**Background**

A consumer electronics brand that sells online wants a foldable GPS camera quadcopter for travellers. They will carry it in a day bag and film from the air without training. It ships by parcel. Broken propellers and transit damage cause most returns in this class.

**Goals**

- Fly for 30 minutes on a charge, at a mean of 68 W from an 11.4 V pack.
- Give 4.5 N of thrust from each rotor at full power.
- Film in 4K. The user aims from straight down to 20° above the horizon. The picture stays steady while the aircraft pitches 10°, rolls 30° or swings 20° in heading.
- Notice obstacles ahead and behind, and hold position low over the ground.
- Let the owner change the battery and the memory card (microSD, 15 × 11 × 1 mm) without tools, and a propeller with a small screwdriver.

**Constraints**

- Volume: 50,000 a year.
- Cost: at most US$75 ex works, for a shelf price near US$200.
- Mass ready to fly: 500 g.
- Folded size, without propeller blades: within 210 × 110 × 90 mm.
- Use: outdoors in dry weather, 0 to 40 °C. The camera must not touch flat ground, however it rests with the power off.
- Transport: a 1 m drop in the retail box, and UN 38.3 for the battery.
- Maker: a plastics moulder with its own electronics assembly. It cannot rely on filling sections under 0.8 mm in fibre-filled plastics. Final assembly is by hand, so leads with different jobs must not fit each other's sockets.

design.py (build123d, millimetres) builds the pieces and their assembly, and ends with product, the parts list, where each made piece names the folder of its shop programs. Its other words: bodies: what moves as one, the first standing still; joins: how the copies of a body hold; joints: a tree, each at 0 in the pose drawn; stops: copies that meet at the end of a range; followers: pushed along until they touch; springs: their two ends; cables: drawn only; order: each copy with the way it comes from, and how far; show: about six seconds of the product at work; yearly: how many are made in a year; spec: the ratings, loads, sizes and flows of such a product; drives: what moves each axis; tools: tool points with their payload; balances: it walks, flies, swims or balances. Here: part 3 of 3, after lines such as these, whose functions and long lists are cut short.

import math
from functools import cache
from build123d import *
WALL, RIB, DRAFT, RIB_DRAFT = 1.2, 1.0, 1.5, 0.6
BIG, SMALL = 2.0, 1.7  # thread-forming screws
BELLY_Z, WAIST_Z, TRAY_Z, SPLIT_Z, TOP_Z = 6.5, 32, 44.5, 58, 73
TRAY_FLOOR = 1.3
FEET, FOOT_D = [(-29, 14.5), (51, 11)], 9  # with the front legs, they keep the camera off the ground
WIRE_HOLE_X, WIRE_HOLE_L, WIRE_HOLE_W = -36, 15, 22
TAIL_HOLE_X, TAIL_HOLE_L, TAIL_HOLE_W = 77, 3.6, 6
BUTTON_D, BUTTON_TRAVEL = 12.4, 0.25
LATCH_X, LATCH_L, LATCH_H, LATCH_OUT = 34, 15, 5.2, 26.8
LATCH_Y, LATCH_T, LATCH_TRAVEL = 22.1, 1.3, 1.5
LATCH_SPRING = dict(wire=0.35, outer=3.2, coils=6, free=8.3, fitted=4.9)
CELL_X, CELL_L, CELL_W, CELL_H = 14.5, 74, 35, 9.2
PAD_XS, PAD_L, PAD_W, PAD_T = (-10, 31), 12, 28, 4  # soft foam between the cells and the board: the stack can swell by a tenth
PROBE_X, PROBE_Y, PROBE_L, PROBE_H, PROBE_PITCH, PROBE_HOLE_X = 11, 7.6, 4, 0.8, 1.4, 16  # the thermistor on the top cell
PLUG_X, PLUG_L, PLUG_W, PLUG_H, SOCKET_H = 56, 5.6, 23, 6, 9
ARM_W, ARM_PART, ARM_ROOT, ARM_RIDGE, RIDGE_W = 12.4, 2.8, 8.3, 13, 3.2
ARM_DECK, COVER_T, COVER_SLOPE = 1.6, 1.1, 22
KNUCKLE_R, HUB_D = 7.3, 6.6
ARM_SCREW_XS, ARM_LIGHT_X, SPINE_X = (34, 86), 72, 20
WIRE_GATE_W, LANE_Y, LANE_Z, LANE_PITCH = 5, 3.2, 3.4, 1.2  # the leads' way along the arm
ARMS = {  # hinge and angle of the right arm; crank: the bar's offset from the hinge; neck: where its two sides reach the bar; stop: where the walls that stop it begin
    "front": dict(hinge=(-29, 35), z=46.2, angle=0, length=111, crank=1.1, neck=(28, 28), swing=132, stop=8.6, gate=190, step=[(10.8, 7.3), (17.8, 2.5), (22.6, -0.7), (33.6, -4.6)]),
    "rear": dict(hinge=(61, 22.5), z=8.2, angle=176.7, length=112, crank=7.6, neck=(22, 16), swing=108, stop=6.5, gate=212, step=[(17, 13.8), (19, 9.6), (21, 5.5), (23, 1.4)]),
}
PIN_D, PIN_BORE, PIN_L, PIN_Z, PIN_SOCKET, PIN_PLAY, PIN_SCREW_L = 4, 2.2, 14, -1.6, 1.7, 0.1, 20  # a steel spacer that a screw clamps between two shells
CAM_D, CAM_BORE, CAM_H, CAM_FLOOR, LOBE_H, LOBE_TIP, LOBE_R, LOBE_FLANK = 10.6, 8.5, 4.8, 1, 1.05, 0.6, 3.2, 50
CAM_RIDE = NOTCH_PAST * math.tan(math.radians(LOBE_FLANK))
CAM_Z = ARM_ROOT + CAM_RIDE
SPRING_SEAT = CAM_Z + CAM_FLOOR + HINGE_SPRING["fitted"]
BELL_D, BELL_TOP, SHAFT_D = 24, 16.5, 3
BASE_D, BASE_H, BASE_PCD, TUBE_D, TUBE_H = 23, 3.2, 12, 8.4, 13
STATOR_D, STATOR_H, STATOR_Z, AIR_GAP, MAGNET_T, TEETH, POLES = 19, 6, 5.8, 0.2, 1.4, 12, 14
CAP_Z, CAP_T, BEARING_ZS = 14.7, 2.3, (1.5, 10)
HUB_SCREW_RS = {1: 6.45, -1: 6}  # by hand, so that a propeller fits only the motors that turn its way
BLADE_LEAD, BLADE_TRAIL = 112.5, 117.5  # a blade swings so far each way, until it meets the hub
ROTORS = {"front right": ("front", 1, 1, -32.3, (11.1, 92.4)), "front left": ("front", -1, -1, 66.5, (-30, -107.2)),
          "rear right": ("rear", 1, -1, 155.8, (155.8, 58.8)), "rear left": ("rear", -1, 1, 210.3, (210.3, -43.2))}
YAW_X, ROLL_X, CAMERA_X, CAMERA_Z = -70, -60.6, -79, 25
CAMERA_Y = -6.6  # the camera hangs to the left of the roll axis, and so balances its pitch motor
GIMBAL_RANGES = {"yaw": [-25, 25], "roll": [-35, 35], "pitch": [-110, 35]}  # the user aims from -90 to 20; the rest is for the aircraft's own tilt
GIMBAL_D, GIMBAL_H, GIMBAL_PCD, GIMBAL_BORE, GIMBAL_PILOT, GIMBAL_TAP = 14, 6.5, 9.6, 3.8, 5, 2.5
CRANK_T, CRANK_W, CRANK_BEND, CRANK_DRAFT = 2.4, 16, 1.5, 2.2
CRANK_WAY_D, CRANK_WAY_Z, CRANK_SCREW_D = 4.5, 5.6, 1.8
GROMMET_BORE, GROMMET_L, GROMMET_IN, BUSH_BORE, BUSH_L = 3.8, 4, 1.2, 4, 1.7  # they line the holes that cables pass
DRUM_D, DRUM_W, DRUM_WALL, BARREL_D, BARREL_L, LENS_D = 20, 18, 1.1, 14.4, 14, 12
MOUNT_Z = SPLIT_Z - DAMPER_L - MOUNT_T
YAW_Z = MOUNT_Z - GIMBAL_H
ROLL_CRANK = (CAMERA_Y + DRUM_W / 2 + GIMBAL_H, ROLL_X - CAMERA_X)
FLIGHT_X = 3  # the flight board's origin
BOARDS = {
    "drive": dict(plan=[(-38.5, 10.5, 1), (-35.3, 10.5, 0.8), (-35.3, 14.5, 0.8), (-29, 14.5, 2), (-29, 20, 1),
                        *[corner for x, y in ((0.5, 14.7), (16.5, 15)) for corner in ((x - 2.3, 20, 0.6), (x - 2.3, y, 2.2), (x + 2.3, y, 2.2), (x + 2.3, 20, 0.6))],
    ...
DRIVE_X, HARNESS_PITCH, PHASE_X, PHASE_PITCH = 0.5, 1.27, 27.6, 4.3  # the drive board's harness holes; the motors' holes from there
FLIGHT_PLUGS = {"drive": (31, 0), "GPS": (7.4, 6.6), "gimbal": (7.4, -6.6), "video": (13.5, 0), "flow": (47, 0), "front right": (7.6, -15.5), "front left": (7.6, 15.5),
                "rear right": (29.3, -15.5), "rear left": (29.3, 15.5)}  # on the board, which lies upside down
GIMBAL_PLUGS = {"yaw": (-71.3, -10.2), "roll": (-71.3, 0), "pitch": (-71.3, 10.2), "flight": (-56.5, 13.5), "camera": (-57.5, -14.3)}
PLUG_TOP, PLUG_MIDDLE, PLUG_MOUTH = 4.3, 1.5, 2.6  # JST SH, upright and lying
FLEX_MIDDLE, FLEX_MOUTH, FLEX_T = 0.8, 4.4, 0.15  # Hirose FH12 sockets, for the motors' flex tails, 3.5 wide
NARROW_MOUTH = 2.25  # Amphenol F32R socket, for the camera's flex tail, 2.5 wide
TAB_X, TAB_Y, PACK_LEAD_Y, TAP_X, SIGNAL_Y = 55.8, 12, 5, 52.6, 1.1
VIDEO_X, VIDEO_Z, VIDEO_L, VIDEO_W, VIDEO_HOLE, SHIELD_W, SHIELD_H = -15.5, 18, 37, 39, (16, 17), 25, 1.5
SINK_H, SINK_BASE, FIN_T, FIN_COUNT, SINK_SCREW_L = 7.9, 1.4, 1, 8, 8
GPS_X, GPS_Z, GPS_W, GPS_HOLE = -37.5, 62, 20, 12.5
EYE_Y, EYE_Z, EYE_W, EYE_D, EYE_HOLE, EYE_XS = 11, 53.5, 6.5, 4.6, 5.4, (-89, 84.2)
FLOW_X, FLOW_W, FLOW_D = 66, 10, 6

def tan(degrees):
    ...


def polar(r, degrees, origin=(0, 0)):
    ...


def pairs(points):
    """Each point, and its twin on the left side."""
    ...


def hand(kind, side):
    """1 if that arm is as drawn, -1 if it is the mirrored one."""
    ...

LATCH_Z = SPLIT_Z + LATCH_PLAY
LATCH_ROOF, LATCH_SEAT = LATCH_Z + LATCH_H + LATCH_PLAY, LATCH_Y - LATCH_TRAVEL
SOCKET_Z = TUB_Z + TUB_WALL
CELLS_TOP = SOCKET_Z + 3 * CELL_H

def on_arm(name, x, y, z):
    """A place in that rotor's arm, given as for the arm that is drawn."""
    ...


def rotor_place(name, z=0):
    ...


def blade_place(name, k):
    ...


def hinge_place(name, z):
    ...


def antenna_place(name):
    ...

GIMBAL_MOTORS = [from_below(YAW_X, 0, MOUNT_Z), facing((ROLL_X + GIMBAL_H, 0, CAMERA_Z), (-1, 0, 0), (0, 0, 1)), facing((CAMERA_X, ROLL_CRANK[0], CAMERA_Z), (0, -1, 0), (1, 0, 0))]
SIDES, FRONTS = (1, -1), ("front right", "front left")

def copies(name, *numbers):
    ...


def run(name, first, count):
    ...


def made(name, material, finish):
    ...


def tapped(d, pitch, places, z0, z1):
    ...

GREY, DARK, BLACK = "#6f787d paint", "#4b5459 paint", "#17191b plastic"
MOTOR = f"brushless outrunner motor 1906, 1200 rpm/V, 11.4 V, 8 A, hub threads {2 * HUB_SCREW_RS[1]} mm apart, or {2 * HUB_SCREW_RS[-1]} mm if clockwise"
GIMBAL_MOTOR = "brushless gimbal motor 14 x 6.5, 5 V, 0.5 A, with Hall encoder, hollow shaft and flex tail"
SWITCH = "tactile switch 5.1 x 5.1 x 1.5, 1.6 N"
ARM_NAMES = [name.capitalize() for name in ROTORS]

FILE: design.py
PIECES = {
    **made("Frame", "PC-ABS", DARK), **made("Canopy", "PC-ABS", GREY), **made("Tail cover", "PC-ABS", GREY), **made("Belly", "PC-ABS", DARK),
    **made("Battery lid", "PC-ABS V0", GREY), **made("Battery tub", "PC-ABS V0", "#4b5459 plastic"), **made("Power button", "PC-ABS", GREY),
    **made("Light guide", "PC", "#101214 plastic"), **made("Battery latch", "acetal (POM)", "#6f787d plastic"), **made("Latch spring", "stainless steel 304", "stainless steel"),
    **{key: value for name in ARM_NAMES for part in ("arm", "cover") for key, value in made(f"{name} {part}", "PA6-GF30", "#4b5459 plastic").items()},
    **made("Hinge cam", "acetal (POM)", BLACK), **made("Hinge spring", "spring steel", "steel"),
    **made("Hub base CCW", "PA6-GF30", BLACK), **made("Hub base CW", "PA6-GF30", BLACK), **made("Hub plate", "PA6-GF30", BLACK), **made("Blade CCW", "PA6-GF30", "#2b2f33 plastic"), **made("Blade CW", "PA6-GF30", "#2b2f33 plastic"),
    **made("Vision bracket", "PC-ABS", BLACK), **made("Heat sink", "aluminium 6063-T6", "aluminium"),
    **made("Damper", "silicone", "black rubber"), **made("Gimbal mount", "PC-ABS", BLACK), **made("Yaw arm", "aluminium A380", DARK), **made("Roll arm", "aluminium A380", DARK),
    **made("Camera shell", "PC-ABS", "#4b5459 plastic"), **made("Camera cap", "PC-ABS", "#4b5459 plastic"),
    **{key: value for name in BOARDS for key, value in made(f"{name.capitalize()} board", "FR4", "green").items()},
    "Housing screw": {"bought": "TAPPING 2x6", "finish": "blackened steel"},
    **{name: {"bought": "TAPPING 1.7x5", "finish": "blackened steel"} for name in ("Board screw", "Bracket screw", "Cover screw", "Camera screw", "Socket screw")},
    "Sink screw": {"bought": f"TAPPING 1.7x{SINK_SCREW_L}", "finish": "blackened steel"},
    "Motor screw, thread lock": {"bought": "ISO7045 M2x4"},
    **{name: {"bought": "ISO7045 M1.6x4", "finish": "blackened steel"} for name in ("Hub screw, thread lock", "Gimbal screw, thread lock")},
    "Short gimbal screw, nylon patch": {"bought": "ISO7045 M1.6x3", "finish": "blackened steel"},
    "Pivot screw": {"bought": "thread-forming pan head screw 2 x 8, blunt tip", "material": "steel", "finish": "#5a5d60 paint", "grams": 0.28,
                    "threads": [{"male": True, "d": BIG, "pitch": -0.6, "from": [0, 0, 0], "to": [0, 0, -8]}]},
    "Hinge sleeve": {"bought": f"round steel spacer {PIN_D} x {PIN_BORE} x {PIN_L}", "material": "steel", "finish": "steel", "grams": 0.9},
    "Hinge screw": {"bought": f"TAPPING 2x{PIN_SCREW_L}", "finish": "blackened steel"},

    "Foot": {"bought": f"FOOT {FOOT_D}x{BELLY_Z}"},
    "Motor base": {"bought": MOTOR, "material": "aluminium", "finish": "black paint", "grams": 3.2, "threads": tapped(2, 0.4, [polar(BASE_PCD / 2, 45 + 90 * k) for k in range(4)], 0, BASE_H)},
    "Motor stator": {"bought": MOTOR, "material": "copper", "finish": "#a8323c paint", "grams": 7.5},
    "Motor bearing outer ring": {"bought": MOTOR, "material": "steel", "finish": "steel", "grams": 0.3},
    "Motor bearing inner ring": {"bought": MOTOR, "material": "steel", "finish": "steel", "grams": 0.1},
    **{f"Motor bell {way}": {"bought": MOTOR, "material": "aluminium", "finish": "#e6e6e4 paint", "grams": 3.4, "threads": tapped(1.6, 0.35, pairs([(0, HUB_SCREW_RS[turn])]), BELL_TOP, BELL_TOP - CAP_T)}
       for way, turn in (("CCW", 1), ("CW", -1))},
    "Motor magnet ring": {"bought": MOTOR, "material": "steel", "finish": "black paint", "grams": 6.5},
    "Gimbal motor stator": {"bought": GIMBAL_MOTOR, "material": "aluminium", "finish": DARK, "grams": 2.6, "threads": tapped(1.6, 0.35, pairs([(0, GIMBAL_PCD / 2)]), 0, GIMBAL_TAP)},
    "Gimbal motor rotor": {"bought": GIMBAL_MOTOR, "material": "aluminium", "finish": DARK, "grams": 2, "threads": tapped(1.6, 0.35, pairs([(0, GIMBAL_PCD / 2)]), GIMBAL_H, GIMBAL_H - GIMBAL_TAP)},
    "Cable grommet": {"bought": f"silicone sleeve, bore {GROMMET_BORE}, {GROMMET_L} long", "material": "silicone", "finish": "black rubber", "grams": 0.02},
    "Cable bush": {"bought": f"silicone tube {BUSH_BORE} x {GIMBAL_PILOT}, {BUSH_L} long", "material": "silicone", "finish": "black rubber", "grams": 0.01},
    "Camera module": {"bought": "4K camera module with M12 lens and inertial sensor, 3.3 V 0.5 W", "material": "glass", "finish": "black plastic", "grams": 4.5},
    "Vision camera": {"bought": "VGA camera module 6.5 x 6.5, 3.3 V 0.1 W", "material": "PC", "finish": "black plastic", "grams": 0.3},
    "Flow camera": {"bought": "optical flow camera module 10 x 10, 3.3 V 0.1 W", "material": "PC", "finish": "black plastic", "grams": 0.8},
    "GPS module": {"bought": "GPS module with 18 mm patch and compass, 5 V 0.2 W", "material": "ceramic", "finish": "#c9b08a plastic", "grams": 8},
    "Video module": {"bought": "4K video and radio module, 2.4 and 5 GHz, microSD, 5 V 3 W", "material": "FR4", "finish": "#1f3f8f plastic", "grams": 10},
    "Antenna": {"bought": "printed dipole antenna 30 x 3.6, 2.4 and 5 GHz", "material": "FR4", "finish": "black plastic", "grams": 0.3},
    "Arm light": {"bought": "LED module 9 x 6 with lens and resistor, 5 V 20 mA", "material": "PC", "finish": "clear", "grams": 0.2},
    "Cell": {"bought": "lithium polymer pouch cell 923574, 3.8 V 3.0 Ah", "material": "aluminium", "finish": "aluminium", "grams": 52},
    "Cell pad": {"bought": f"self-adhesive foam pad {PAD_L} x {PAD_W} x {PAD_T}", "material": "EVA foam", "finish": "black rubber", "grams": 0.1},
    "Cell thermistor": {"bought": "film NTC thermistor 10 k, with leads", "material": "ceramic", "finish": "#b8782a plastic", "grams": 0.03},
    "Battery plug": {"bought": "eight-blade battery plug, 2.5 mm pitch, 15 A a blade, 45 A", "material": "brass", "finish": "black plastic", "grams": 2.1},
    "Battery socket": {"bought": "eight-way battery socket with screw ears, 2.5 mm pitch, 45 A", "material": "PA6", "finish": "black plastic", "grams": 2.4},
    "Power switch": {"bought": SWITCH, "material": "steel", "finish": "steel", "grams": 0.08},
    "Switch plunger": {"bought": SWITCH, "material": "brass", "finish": "brass", "grams": 0.02},
}

UP, DOWN = [0, 0, 1], [0, 0, -1]
BLADE_COPIES = dict(zip(ROTORS, (run("Blade CCW", 1, 2), run("Blade CW", 1, 2), run("Blade CW", 3, 2), run("Blade CCW", 3, 2))))
HANDED = dict(zip(ROTORS, ("CCW-1", "CW-1", "CW-2", "CCW-2")))  # each rotor's copy of hub base and bell


def spot(place):
    return [round(v, 3) for v in place.position]


def put(names, way, travel=30):
    return {"put": names if isinstance(names, list) else [names], "from": way, "travel": travel}


def fold(name, k):
    """How far that blade stands off straight, anticlockwise."""
    return round((ROTORS[name][4][k] - ROTORS[name][3] - 180 * k + 180) % 360 - 180, 1)


def swing(name):
    return ARMS[ROTORS[name][0]]["swing"]


bodies, joints, joins, stops, followers, springs, drives, arm_groups = {"frame": ["Frame-1"]}, [], [], [], [], [], [], []
for n, (name, (kind, side, turn, _, _)) in enumerate(ROTORS.items(), 1):
    arm, cover, cam, hub = f"{name.capitalize()} arm-1", f"{name.capitalize()} cover-1", f"Hinge cam-{n}", f"Hub base {HANDED[name]}"
    fixed = [f"Motor base-{n}", f"Motor stator-{n}", *run("Motor bearing outer ring", 2 * n - 1, 2)]
    moving = [f"Motor bell {HANDED[name]}", f"Motor magnet ring-{n}", *run("Motor bearing inner ring", 2 * n - 1, 2)]
    extras = [f"Arm light-{n}"] + ([f"Antenna-{n}"] if kind == "front" else [])
    screws = run("Cover screw", 3 * n - 2, 3) if kind == "front" else run("Cover screw", 2 * n + 1, 2)
    bodies[f"{name} arm"] = [arm, cover, *fixed, *extras, *run("Motor screw, thread lock", 4 * n - 3, 4), *screws]
    bodies[f"{name} cam"] = [cam]
    bodies[f"{name} rotor"] = [*moving, hub, f"Hub plate-{n}", *run("Hub screw, thread lock", 2 * n - 1, 2), *run("Pivot screw", 2 * n - 1, 2)]
    joins += [[extra, cover, "glue"] for extra in extras]
    # The front arms open first; a rear arm follows with its forward blade folded back
    first = {f"{FRONTS[side < 0]} arm": swing(FRONTS[0]), f"{name} blade 1": -70 * side} if kind == "rear" else {}
    opened = {f"{FRONTS[side < 0]} arm": swing(FRONTS[0]), f"{name} arm": swing(name)}
    joints += [
        {"name": f"{name} arm", "type": "hinge", "on": "frame", "moves": f"{name} arm", "at": spot(hinge_place(name, ARM_ROOT / 2)), "axis": [0, 0, hand(kind, side)],
         "range": [0, swing(name)], "holds_by": [cam, arm], **({"after": first} if first else {})},
        {"name": f"{name} cam", "type": "slide", "on": "frame", "moves": f"{name} cam", "at": spot(hinge_place(name, CAM_Z)), "axis": UP, "range": [0, round(LOBE_H - CAM_RIDE + 0.1, 2)]},
        {"name": f"{name} rotor", "type": "hinge", "on": f"{name} arm", "moves": f"{name} rotor", "at": spot(rotor_place(name, STATOR_Z)), "axis": [0, 0, turn], "after": opened}]
    stops += [{"joint": f"{name} arm", "at": at, "between": [arm, "Frame-1" if kind == "front" else "Belly-1"]} for at in (0, swing(name))]
    followers.append({"joint": f"{name} cam", "between": [cam, arm], "toward": -1})
    springs.append({"copy": f"Hinge spring-{n}", "from": ["frame", spot(hinge_place(name, SPRING_SEAT))], "to": [f"{name} cam", spot(hinge_place(name, CAM_Z + CAM_FLOOR))]})
    drives.append({"joint": f"{name} rotor", "by": [f"Motor stator-{n}", f"Motor magnet ring-{n}"], "rated": 0.03, "peak": 0.06, "speed": 54000})
    for k, blade in enumerate(BLADE_COPIES[name]):
        joint = f"{name} blade {k + 1}"
        ends = [round(end - fold(name, k), 1) for end in ((-BLADE_TRAIL, BLADE_LEAD) if turn > 0 else (-BLADE_LEAD, BLADE_TRAIL))]
        bodies[joint] = [blade]
        # A blade swings freely, and the rotor's speed flings it straight
        joints.append({"name": joint, "type": "hinge", "on": f"{name} rotor", "moves": joint, "at": spot(blade_place(name, k)), "axis": UP, "range": ends, "holds_by": "load",
                       "after": {**opened, f"{name} blade {2 - k}": -fold(name, 1 - k)}})
        stops += [{"joint": joint, "at": end, "between": [blade, part]} for end, part in zip(ends, (hub, f"Hub plate-{n}")[::turn])]
    arm_groups.append({"group": f"{name} arm", "steps": [
        {"put": [arm]}, put(fixed + moving, UP), put(run("Motor screw, thread lock", 4 * n - 3, 4), DOWN),
        {"group": f"{name} cover", "steps": [{"put": [cover]}, put(extras, UP, 50)]}, put(f"@{name} cover", DOWN), put(screws, DOWN),
        {"group": f"{name} propeller", "steps": [{"put": [f"Hub plate-{n}"]}, put(BLADE_COPIES[name], DOWN), put(hub, DOWN), put(run("Pivot screw", 2 * n - 1, 2), DOWN)]},
        put(f"@{name} propeller", UP), put(run("Hub screw, thread lock", 2 * n - 1, 2), UP)]})

LINERS = {arm: [f"Cable grommet-{n}", *copies("Cable bush", n, n + 2)] for n, arm in enumerate(("Yaw arm-1", "Roll arm-1"), 1)}
bodies["yaw link"] = ["Yaw arm-1", *LINERS["Yaw arm-1"], "Gimbal motor rotor-1", "Gimbal motor stator-2", *copies("Gimbal screw, thread lock", 1, 2, 5, 6)]
bodies["roll link"] = ["Roll arm-1", *LINERS["Roll arm-1"], "Gimbal motor rotor-2", "Gimbal motor stator-3", *copies("Gimbal screw, thread lock", 3, 4, 7, 8)]
bodies["camera"] = ["Camera shell-1", "Camera cap-1", "Camera module-1", "Gimbal motor rotor-3", *run("Camera screw", 1, 2), *run("Short gimbal screw, nylon patch", 3, 2)]
for n, (name, on, moves, axis) in enumerate((("yaw", "frame", "yaw link", UP), ("roll", "yaw link", "roll link", [1, 0, 0]), ("pitch", "roll link", "camera", [0, 1, 0])), 1):
    joints.append({"name": f"gimbal {name}", "type": "hinge", "on": on, "moves": moves, "at": spot(GIMBAL_MOTORS[n - 1] * Pos(0, 0, GIMBAL_H / 2)), "axis": axis, "range": GIMBAL_RANGES[name]})
    drives.append({"joint": f"gimbal {name}", "by": [f"Gimbal motor stator-{n}", f"Gimbal motor rotor-{n}"], "rated": 0.003, "peak": 0.005, "speed": 120})

bodies["battery"] = ["Battery tub-1", "Battery lid-1", "Battery board-1", "Battery socket-1", "Power switch-1", "Light guide-1", *run("Cell", 1, 3), *run("Cell pad", 1, 2), "Cell thermistor-1",
                     *run("Socket screw", 1, 2), *run("Latch spring", 1, 2)]
bodies["button"] = ["Power button-1", "Switch plunger-1"]
# The switch's dome lifts the button, and ends its travel
joints += [{"name": "battery", "type": "slide", "on": "frame", "moves": "battery", "at": [CELL_X, 0, TRAY_Z], "axis": UP, "range": [0, 30], "comes_out": True,
            "after": {"right latch": LATCH_TRAVEL, "left latch": LATCH_TRAVEL}, "holds_by": ["Battery latch-1", "Frame-1"]},
           {"name": "button", "type": "slide", "on": "battery", "moves": "button", "at": [0, 0, TOP_Z - 1], "axis": DOWN, "range": [0, BUTTON_TRAVEL], "holds_by": ["Switch plunger-1", "Power switch-1"]}]
for n, (name, side) in enumerate((("right latch", 1), ("left latch", -1)), 1):
    seat = lambda y: [LATCH_X, side * y, LATCH_Z + LATCH_H / 2]
    bodies[name] = [f"Battery latch-{n}"]
    joints.append({"name": name, "type": "slide", "on": "battery", "moves": name, "at": seat(LATCH_Y), "axis": [0, -side, 0], "range": [0, LATCH_TRAVEL]})
    stops += [{"joint": name, "at": at, "between": [f"Battery latch-{n}", "Battery tub-1"]} for at in (0, LATCH_TRAVEL)]
    springs.append({"copy": f"Latch spring-{n}", "from": ["battery", seat(LATCH_SEAT)], "to": [name, seat(LATCH_SEAT + LATCH_SPRING["fitted"])]})

joins += [["Battery lid-1", "Battery tub-1", "weld"], ["Cell-1", "Battery tub-1", "glue"], ["Cell-2", "Cell-1", "glue"], ["Cell-3", "Cell-2", "glue"],
          *[[part, "Cell-3", "glue"] for part in ("Cell pad-1", "Cell pad-2", "Cell thermistor-1")],
          *[["Battery board-1", pad, "glue"] for pad in run("Cell pad", 1, 2)], ["Light guide-1", "Battery lid-1", "glue"], ["Power switch-1", "Battery board-1", "solder"],
          ["Battery plug-1", "Drive board-1", "solder"], ["Flow camera-1", "Belly-1", "glue"], ["Camera module-1", "Camera shell-1", "glue"],
          *[[f"Vision camera-{n}", f"Vision bracket-{(n + 1) // 2}", "glue"] for n in range(1, 5)], *[[foot, "Belly-1", "glue"] for foot in run("Foot", 1, 4)],
          *[[liner, arm, "glue"] for arm in LINERS for liner in LINERS[arm]],
          *[[damper, other, "snap"] for damper in run("Damper", 1, 4) for other in ("Gimbal mount-1", "Frame-1")]]

motor_unit = lambda n: [f"Gimbal motor stator-{n}", f"Gimbal motor rotor-{n}"]
RIGHT, LEFT, AHEAD, ASTERN = [0, 1, 0], [0, -1, 0], [-1, 0, 0], [1, 0, 0]
#   Gimbal: the flex tails and the camera's narrow plug are fed through the hollow motors and the grommets as each link goes on.
#   Motors: all twelve leads are soldered at the drive board's open underside, where their colours are marked, before the flight board and the video module cover it.
#   All other leads are then plugged from below; the heat sink follows, and the belly has only the flow camera's lead, with a service loop.
#   Hinges: the long screws reach their bosses while the springs are still free, and draw the shells home.
#   Battery: tabs and leads are soldered from above, with the lid off.
AIRCRAFT = [
    {"put": ["Frame-1"]},
    {"group": "gimbal mount", "steps": [{"put": ["Gimbal mount-1"]}, put(run("Damper", 1, 4), UP)]}, put("@gimbal mount", DOWN),
    {"group": "gimbal", "steps": [
        {"put": ["Yaw arm-1"]}, put("Cable bush-1", DOWN), put(["Cable grommet-1", "Cable bush-3"], ASTERN), put(motor_unit(1), UP), put(run("Gimbal screw, thread lock", 1, 2), DOWN),
        {"group": "roll link", "steps": [
            {"put": ["Roll arm-1"]}, put("Cable bush-2", AHEAD), put(["Cable grommet-2", "Cable bush-4"], RIGHT), put(motor_unit(2), ASTERN), put(run("Gimbal screw, thread lock", 3, 2), AHEAD),
            {"group": "camera", "steps": [{"put": ["Camera shell-1"]}, put(motor_unit(3), RIGHT), put(run("Short gimbal screw, nylon patch", 3, 2), LEFT), put("Camera module-1", LEFT), put("Camera cap-1", LEFT), put(run("Camera screw", 1, 2), LEFT)]},
            put("@camera", LEFT, 40), put(run("Gimbal screw, thread lock", 7, 2), RIGHT)]},
        put("@roll link", AHEAD, 45), put(run("Gimbal screw, thread lock", 5, 2), ASTERN)]},
    put("@gimbal", DOWN, 45), put(run("Short gimbal screw, nylon patch", 1, 2), UP), put("Gimbal board-1", UP), put(run("Board screw", 9, 2), UP),
    *[step for n in (1, 2) for step in ({"group": f"eyes {n}", "steps": [{"put": [f"Vision bracket-{n}"]}, put(run("Vision camera", 2 * n - 1, 2), UP)]}, put(f"@eyes {n}", UP))],
    put(run("Bracket screw", 1, 4), UP),
    put(run("Hinge sleeve", 1, 2), UP), arm_groups[0], put("@front right arm", UP, 70), arm_groups[1], put("@front left arm", UP, 70), put(run("Hinge cam", 1, 2), UP), put(run("Hinge spring", 1, 2), UP),
    {"group": "canopy", "steps": [{"put": ["Canopy-1"]}, put("GPS module-1", DOWN), put(run("Board screw", 13, 2), DOWN)]},
    put("@canopy", UP), put("Tail cover-1", UP), put(run("Hinge screw", 1, 2), DOWN, 45), put(run("Housing screw", 1, 6), DOWN, 45),
    {"group": "drive board", "steps": [{"put": ["Drive board-1"]}, put("Battery plug-1", UP)]}, put("@drive board", DOWN), put(run("Board screw", 1, 4), DOWN),
    put(run("Hinge sleeve", 3, 2), DOWN), put(run("Hinge spring", 3, 2), DOWN), put(run("Hinge cam", 3, 2), DOWN),
    arm_groups[2], put("@rear right arm", DOWN, 45), arm_groups[3], put("@rear left arm", DOWN, 45),
    put("Flight board-1", DOWN), put(run("Board screw", 5, 4), DOWN), put("Video module-1", DOWN), put(run("Board screw", 11, 2), DOWN), put("Heat sink-1", DOWN), put(run("Sink screw", 1, 2), DOWN),
    {"group": "belly", "steps": [{"put": ["Belly-1"]}, put("Flow camera-1", UP)]},
    put("@belly", DOWN, 40), put(run("Hinge screw", 3, 2), DOWN), put(run("Housing screw", 7, 6), DOWN), put(run("Foot", 1, 4), DOWN),
]
ORDER = [
    {"put": ["Battery tub-1"]}, put("Battery socket-1", UP), put(run("Socket screw", 1, 2), UP), *[put(cell, UP, 35) for cell in run("Cell", 1, 3)], put(run("Cell pad", 1, 2) + ["Cell thermistor-1"], UP),
    *[step for n, side in ((1, 1), (2, -1)) for step in (
        {"group": f"latch {n}", "steps": [{"put": [f"Battery latch-{n}"]}, put(f"Latch spring-{n}", [0, -side, 0], 10)]},
        {"put": [f"@latch {n}"], "path": [[0, -side * LATCH_TRAVEL, 0], [0, 0, 20]]})],
    {"group": "battery board", "steps": [{"put": ["Battery board-1"]}, put(["Power switch-1", "Switch plunger-1"], UP)]}, put("@battery board", UP),
    {"group": "lid", "steps": [{"put": ["Battery lid-1"]}, put(["Power button-1", "Light guide-1"], DOWN)]},
    put("@lid", UP),
    {"group": "aircraft", "steps": AIRCRAFT},
    {**put("@aircraft", DOWN, 45), "aside": {f"Battery latch-{n}": [0, -side * LATCH_TRAVEL, 0] for n, side in enumerate(SIDES, 1)}},
]

rear_blades = lambda angle: {f"{name} blade 1": angle * ROTORS[name][1] for name in ROTORS if name not in FRONTS}
rotors = lambda turns: {f"{name} rotor": 360 * turns for name in ROTORS}
SHOW = [
    {"move": {**{f"{name} arm": swing(name) for name in FRONTS}, **rear_blades(-70)}, "seconds": 1.2},
    {"move": {f"{name} arm": swing(name) for name in ROTORS if name not in FRONTS}, "seconds": 1.2},
    {"move": {"button": BUTTON_TRAVEL}, "seconds": 0.2}, {"move": {"button": 0}, "seconds": 0.2}, {"light": True, "seconds": 0.2},
    {"move": {**{f"{name} blade {k + 1}": -fold(name, k) for name in ROTORS for k in (0, 1)}}, "seconds": 0.6},
    {"move": {**rotors(3), "gimbal yaw": 25, "gimbal roll": 20, "gimbal pitch": -45}, "seconds": 1.2, "steady": True},
    {"move": {**rotors(6), "gimbal yaw": -25, "gimbal roll": -20, "gimbal pitch": -90}, "seconds": 1.2, "steady": True},
    {"move": {**rotors(9), "gimbal yaw": 0, "gimbal roll": 0, "gimbal pitch": 0}, "seconds": 1.2, "steady": True},
]


def cable(d, colour, *stretches):
    """A cable along stretches (body, corner, corner, ...). Each corner is rounded to a little over three diameters."""
    corners = [(body, Vector(p)) for body, *points in stretches for p in points]
    ways = [(b - a).normalized() for (_, a), (_, b) in zip(corners, corners[1:])]
    through, radius = [(*corners[0], ways[0])], 3.2 * d
    for (body, corner), before, after in zip(corners[1:], ways, ways[1:]):
        turn = before.get_angle(after)
        cut, sag = radius * tan(turn / 2), radius / math.cos(math.radians(turn / 2)) - radius
        middle = [(corner + (after - before).normalized() * sag, (before + after).normalized())] if turn > 30 else []
        for point, way in [(corner - before * cut, before), *middle, (corner + after * cut, after)] if turn > 8 else [(corner, (before + after).normalized())]:
            if (point - through[-1][1]).length > 0.3:
                through.append((body, point, way))
    through = through[:-1] if (corners[-1][1] - through[-1][1]).length < 0.3 else through
    return {"d": d, "finish": f"{colour} rubber", "through": [[body, [round(v, 2) for v in point], [round(v, 3) for v in way]] for body, point, way in through + [(*corners[-1], ways[-1])]]}


def through_arm(name, way, z, *start):
    """From its start along one side of the arm, round the hub, and out at the knuckle's gate."""
    arm, r = ARMS[ROTORS[name][0]], HUB_D / 2 + 1.4
    x, y, gate = arm["neck"][way > 0] + 1, arm["crank"] + way * LANE_Y, arm["gate"] - 360 * (way < 0)
    first, last = math.degrees(math.atan2(y, x) + way * math.acos(r / math.hypot(x, y))), gate - way * 36
    out = lambda s: polar(s, gate, polar(-way * 0.95, gate + 90))
    turns = [(x, y), polar(r / math.cos(math.radians(last - first) / 2), (first + last) / 2), out(5.1), out(11.3 + 1.2 * (way > 0))]
    return [on_arm(name, *p).position for p in (*start, *[(*p, z) for p in turns])]


def flight_plug(name, z, aside=0):
    """Up from the level z into that socket, which hangs under the flight board."""
    x, y = FLIGHT_PLUGS[name]
    return [(FLIGHT_X + x, aside - y, z), (FLIGHT_X + x, aside - y, BOARDS["flight"]["z"] - BOARDS["flight"]["t"] - PLUG_TOP)]


def cores(*colours):
    """The wires of a ribbon, each with its place from the middle."""
    return [(k - (len(colours) - 1) / 2, colour) for k, colour in enumerate(colours)]


def gimbal_plug(name, way, reach):
    middle, mouth = (PLUG_MIDDLE, PLUG_MOUTH) if name == "flight" else (FLEX_MIDDLE, NARROW_MOUTH if name == "camera" else FLEX_MOUTH)
    return [(*polar(r, way, GIMBAL_PLUGS[name]), BOARDS["gimbal"]["z"] + BOARDS["gimbal"]["t"] + middle) for r in (mouth, reach)]


def through_gimbal(lift, z, axes):
    """Down the hollow yaw motor, through the yaw arm's leg and the roll motor, through the roll arm's leg and round into the pitch motor; lift: its layer in the bundle."""
    level, aft, leg, out = YAW_Z - CRANK_WAY_Z + lift, ROLL_X + GIMBAL_H + CRANK_T + 3.2 + lift, ROLL_X - CRANK_WAY_Z + lift, ROLL_CRANK[0] + CRANK_T + 3.4 + lift
    yaw = [("frame", (YAW_X + lift, 0, z), (YAW_X + lift, 0, MOUNT_Z)), ("yaw link", (YAW_X + lift, 0, YAW_Z), (YAW_X + lift, 0, level))]
    roll = [("yaw link", (aft, 0, level), (aft, 0, CAMERA_Z - lift), (ROLL_X + GIMBAL_H, 0, CAMERA_Z - lift)), ("roll link", (ROLL_X, 0, CAMERA_Z - lift), (leg, 0, CAMERA_Z - lift))]
    pitch = [("roll link", *[(*p, CAMERA_Z - lift) for p in ((leg, out), (CAMERA_X - lift, out), (CAMERA_X - lift, ROLL_CRANK[0]))]),
             ("camera", *[(CAMERA_X - lift, CAMERA_Y + v, CAMERA_Z - lift) for v in (DRUM_W / 2, LENS_D / 2)])]
    return [stretch for stretches in (yaw, roll, pitch)[:axes] for stretch in stretches]


# Rails:
#   11.4 V, 35 A: three cells, tabs, battery board, two 14 AWG leads, socket and plug (three 15 A blades a pole), drive board. The four rotors' peak and the flight board take 33.2 A.
#     On the battery board a 40 A fuse and two MOSFETs lie in the plus line, driven by a BQ76200 for the cell monitor; only the shunt lies in the return, so pack and aircraft always share their ground.
#     The button switches the rail; there is no other stop. The pack is charged through the same socket, on a charger of its own.
#   11.4 V, 1.2 A: drive board, ten-way harness, flight board.
#   5 V, 3 A: converter on the flight board, for the video module, the gimbal board, the GPS and the four lights.
#   3.3 V, 0.6 A: a regulator each on the flight and the gimbal board; the video module feeds its five cameras.
# Drivers and inputs:
#   Rotors, 2.3 A in a hover and 8 A peak: a PAC5527, six 35 A MOSFETs and a shunt that holds the motor to its peak, each on the drive board; three 24 AWG FEP leads through the arm.
#     They sense back EMF, and have no encoder or brake. They start softly, at 500 rpm for a second, which flings the blades out before the speed rises.
#   Gimbal motors, 0.5 A peak: an STSPIN233 (1.3 A) each on the gimbal board; a flex tail of six tracks, 3.5 x 0.15, with the Hall encoder's signal, whose bare end goes into a latching socket.
#   Camera: a micro-coax bundle with an in-line plug, 2.8 x 1 in section, to the video module; its inertial sensor by a flex tail of four tracks, 2.5 x 0.15, to the gimbal board. Vision cameras: flat cables to the video module.
#   GPS and compass (seven ways), gimbal board (six), flow camera (five) and video module (four): a keyed lead each to a serial port of the flight board, which carries the inertial sensor and the barometer.
#   Arm lights: a MOSFET on the flight board for the front pair and one for the rear; a two-core lead through each arm, with a two-way plug in front and a three-way one behind. Antennas: a coax through each front arm to the video module.
DRIVE_Z, FLEX = BOARDS["drive"]["z"], "#b8782a"
LOFT_Z, KEEL_Z, DECK_Z = DRIVE_Z - 2.6, BELLY_Z + TRAY_FLOOR + 1.4, SPLIT_Z + WALL + 1.1  # the levels at which cables run under the drive board, the flight board and the gimbal board
front_socket, rear_socket, socket_z, drop_x = VIDEO_X - VIDEO_L / 2, VIDEO_X + VIDEO_L / 2, VIDEO_Z - 0.7, WIRE_HOLE_X - WIRE_HOLE_L / 2 + 1.2
gap_x = (rear_socket + FLIGHT_X + BOARDS["flight"]["plan"][0][0]) / 2  # leads come down between the video module and the flight board
# From a knuckle's gate the leads hang free to their boards. Folded, as drawn, their way is longest, so they have slack for the whole swing.
CABLES = []
for name, (kind, side, *_) in ROTORS.items():
    length, crank_y, body = ARMS[kind]["length"], ARMS[kind]["crank"], f"{name} arm"
    sided = lambda *points: [(x, side * y, z) for x, y, z in points]
    for k, colour in enumerate(("black", "red", "white")):
        y, z, hole, low = crank_y + 1.5 * (k - 1), LANE_Z + k * LANE_PITCH, (2.5 - k) * PHASE_PITCH, DRIVE_Z - 3.9
        inside = through_arm(name, -1, z, (length - 8.2, y, ARM_ROOT + STATOR_Z - 1.5), (length - 11.4, y, z), (length - 17.5, y, z), (length - 22.5, crank_y - LANE_Y, z))
        z += ARMS[kind]["z"]
        onward = (sided((-38, 20, z), (-38, min(hole, 9.6), z - 1), (-40, min(hole, 9.6), 37), (-40, min(hole, 9.6), low), (DRIVE_X - PHASE_X, hole, low), (DRIVE_X - PHASE_X, hole, DRIVE_Z)) if kind == "front" else
                  sided((65, 9 - 0.4 * k, z + 3 + 0.4 * k), (57, 9 - 1.5 * k, low), (44, hole, low), (DRIVE_X + PHASE_X, hole, low), (DRIVE_X + PHASE_X, hole, DRIVE_Z)))
        CABLES.append(cable(1.2, colour, (body, *inside[:-1]), ("frame", inside[-1], *onward)))
    inside, z = through_arm(name, 1, LANE_Z, (ARM_LIGHT_X - 3, crank_y + 2, COVER_T + 0.8), (ARM_LIGHT_X - 7, crank_y + LANE_Y, LANE_Z)), ARMS[kind]["z"] + LANE_Z
    onward = (sided((-40.5, 20, z - 0.4), (-41.6, 8.2, z - 0.6), (-41.6, 8.2, LOFT_Z + 0.6), (-22, 8.6, LOFT_Z + 0.6), (-6, 13.6, LOFT_Z + 0.6), (gap_x, 13.8, LOFT_Z + 0.6), (gap_x, 15.5, KEEL_Z + 1)) if kind == "front" else
              sided((67, 8.5, z), (56, 9.5, KEEL_Z + 1), (37, 10.6, KEEL_Z + 1)))
    CABLES.append(cable(0.8, "blue", (body, *inside[:-1]), ("frame", inside[-1], *onward, *flight_plug(name, KEEL_Z + 1))))
    if kind == "front":
        tip, z = (antenna_place(name) * Pos(0, -0.4, 30)).position, LANE_Z + 0.9
        inside = through_arm(name, 1, z, (length - 7, crank_y + LANE_Y, z))
        z += ARMS[kind]["z"]
        CABLES.append(cable(0.8, "grey", (body, tip, (tip.X, tip.Y, z), *inside[:-1]),
                            ("frame", inside[-1], *sided((-41.5, 19, z), (drop_x, 9.6, z), (drop_x, 9.6, socket_z), (front_socket, 9.6, socket_z)))))

roll_stator, pitch_stator, eye_top, flow_top = ROLL_X + 0.75 * GIMBAL_H, ROLL_CRANK[0] - 0.25 * GIMBAL_H, EYE_Z + EYE_W / 2, BELLY_Z + TRAY_FLOOR + 4
to_flight = lambda name, side: [(x, side * y, z) for x, y, z in ((-41.6, 4.3, 47), (-41.6, 4.3, LOFT_Z), (-18, 4.3, LOFT_Z), (-6, 12, LOFT_Z), (gap_x, 12, LOFT_Z), (gap_x, 12, KEEL_Z + 0.3))] + flight_plug(name, KEEL_Z + 0.3)
CABLES += [
    *[cable(0.6, colour, ("frame", (DRIVE_X, k * HARNESS_PITCH, DRIVE_Z), (DRIVE_X, k * HARNESS_PITCH, DRIVE_Z - 3), (gap_x + 1.3, k * 0.8, DRIVE_Z - 3), (gap_x + 1.3, k * 0.8, KEEL_Z - 0.7), *flight_plug("drive", KEEL_Z - 0.7, k)))
      for k, colour in cores("red", "red", *["white"] * 6, "black", "black")],
    cable(1, "black", ("frame", (rear_socket, 5.2, socket_z), (gap_x + 1.2, 5.2, socket_z), (gap_x + 1.2, 4.6, KEEL_Z + 0.8), *flight_plug("video", KEEL_Z + 0.8))),
    # The flow camera's loop lets the belly hang 50 clear while it is plugged
    cable(1, "black", ("frame", (FLOW_X, 0, flow_top), (FLOW_X, 0, LOFT_Z + 2), (FLOW_X + 10, -3, LOFT_Z + 2), (FLOW_X + 10, -3, flow_top + 4.4), (FLOW_X - 9, -3, flow_top + 4.4), (FLOW_X - 9, -1, KEEL_Z + 0.4), *flight_plug("flow", KEEL_Z + 0.4))),
    cable(1.2, "black", ("frame", (-41.6, -4.3, GPS_Z - 2), *to_flight("GPS", -1))),
    cable(1.2, "black", ("frame", *gimbal_plug("flight", 90, 9), (-44.5, 22.5, 63.5), (-44.5, 12, 57), (-41.6, 4.3, 54), *to_flight("gimbal", 1))),
    *[cable(0.2, FLEX, ("frame", *[(x, side * y, z) for x, y, z in points])) for side in SIDES for points in (
        ((EYE_XS[0], EYE_Y, eye_top), (EYE_XS[0], EYE_Y, DECK_Z - 0.6), (-82, 8, DECK_Z - 0.6), (-46, 8, DECK_Z - 0.6), (drop_x - 0.8, 6, 53), (drop_x - 0.8, 6, socket_z), (front_socket, 6, socket_z)),
        ((EYE_XS[1], EYE_Y, eye_top), (EYE_XS[1], EYE_Y, DECK_Z - 0.6), (TAIL_HOLE_X + 1, 8, DECK_Z - 0.6), (TAIL_HOLE_X + 1, 2, 47), (TAIL_HOLE_X + 1, 2, VIDEO_Z + 1.7), (gap_x, 8.6, VIDEO_Z + 1.7), (gap_x, 8.6, socket_z), (rear_socket, 8.6, socket_z)))],
    cable(FLEX_T, FLEX, ("frame", *gimbal_plug("yaw", 180, 7.5), (-79.8, -3.4, 61.5), (-80.2, -3, MOUNT_Z - GIMBAL_H / 4), (*polar(GIMBAL_D / 2, 196, (YAW_X, 0)), MOUNT_Z - GIMBAL_H / 4))),
    cable(FLEX_T, FLEX, ("frame", *gimbal_plug("roll", 180, 7.5), (-78.8, 0, 56)), *through_gimbal(-1.05, 56, 1),
          ("yaw link", (roll_stator - 1, 0, YAW_Z - CRANK_WAY_Z - 1.05), (roll_stator - 1, 0, CAMERA_Z + GIMBAL_D / 2))),
    cable(FLEX_T, FLEX, ("frame", *gimbal_plug("pitch", 180, 7.5), (-78.3, 3.4, 61.5), (-78.3, 0, 56.4)), *through_gimbal(-0.8, 56.4, 2),
          ("roll link", (ROLL_X - CRANK_WAY_Z - 0.8, pitch_stator - 1, CAMERA_Z + 0.8), (CAMERA_X + GIMBAL_D / 2, pitch_stator - 1, CAMERA_Z))),
    cable(1.2, "grey", ("frame", (front_socket, 0, socket_z), (drop_x, 0, socket_z), (drop_x, 0, 53), (-45.5, 0, DECK_Z), (-59.5, 0, DECK_Z), (-63.5, 0, 56.6)), *through_gimbal(0, 56.6, 3)),
    cable(FLEX_T, FLEX, ("frame", *gimbal_plug("camera", -90, 4), (-57.5, -18.3, DECK_Z + 0.8), (-61.5, -3, DECK_Z + 0.8), (-63.5, -1.5, 55.4)), *through_gimbal(0.8, 55.4, 3))]

# In the battery: the tabs that join the cells in series, the balance taps, the thermistor's two leads and the socket's four
cell_end, tab_z, board_z = CELL_X + CELL_L / 2, [SOCKET_Z + (k + 1) * CELL_H - 2 for k in range(3)], BOARDS["battery"]["z"]
CABLES += [
    cable(0.3, "#c8c8c8", ("battery", (cell_end, TAB_Y, tab_z[0]), (TAP_X, TAB_Y, tab_z[0]), (TAP_X, TAB_Y, tab_z[0] + 4), (TAB_X, TAB_Y, tab_z[0] + 7), (TAB_X, TAB_Y, board_z))),
    cable(0.3, "#c8c8c8", ("battery", (cell_end, -TAB_Y, tab_z[2]), (TAB_X, -TAB_Y, tab_z[2]), (TAB_X, -TAB_Y, board_z))),
    *[cable(0.3, "#c8c8c8", ("battery", (cell_end, y, tab_z[k]), (TAP_X, y, tab_z[k]), (TAP_X, y, tab_z[k + 1]), (cell_end, y, tab_z[k + 1]))) for k, y in enumerate((-TAB_Y, TAB_Y))],
    *[cable(0.5, "yellow", ("battery", (cell_end, side * (TAB_Y - 1.5), tab_z[1]), (TAP_X + 1.2, side * (TAB_Y - 1.5), tab_z[1]), (TAP_X, side * SIGNAL_Y, board_z - 4), (TAP_X, side * SIGNAL_Y, board_z))) for side in SIDES],
    *[cable(0.3, "black", ("battery", (PROBE_X + PROBE_L / 2, y, CELLS_TOP + PROBE_H / 2), (PROBE_HOLE_X, y, CELLS_TOP + PROBE_H / 2), (PROBE_HOLE_X, y, board_z))) for side in SIDES for y in [PROBE_Y + side * PROBE_PITCH / 2]],
    *[cable(d, colour, ("battery", (TAB_X, y, SOCKET_Z + SOCKET_H), (TAB_X, y, board_z))) for d, colour, y in ((3, "red", -PACK_LEAD_Y), (3, "black", PACK_LEAD_Y), (0.5, "white", SIGNAL_Y), (0.5, "blue", -SIGNAL_Y))]]

product = {
    "name": "Foldable GPS camera quadcopter", "yearly": 50000, "pieces": PIECES, "bodies": bodies, "joins": joins, "joints": joints, "stops": stops,
    "followers": followers, "springs": springs, "drives": drives, "cables": CABLES, "order": ORDER, "show": SHOW, "balances": True,
    "tools": [{"on": "Camera module-1", "at": [CAMERA_X - BARREL_L + DRUM_WALL, CAMERA_Y, CAMERA_Z], "payload_kg": 0}],
    "spec": {"grams": 500, "volts": 11.4, "watts": 68, "run_hours": 0.5,
             "loads": [{"on": f"Motor base-{n}", "newtons": 4.5, "way": UP} for n in range(1, 5)]},  # full thrust
}
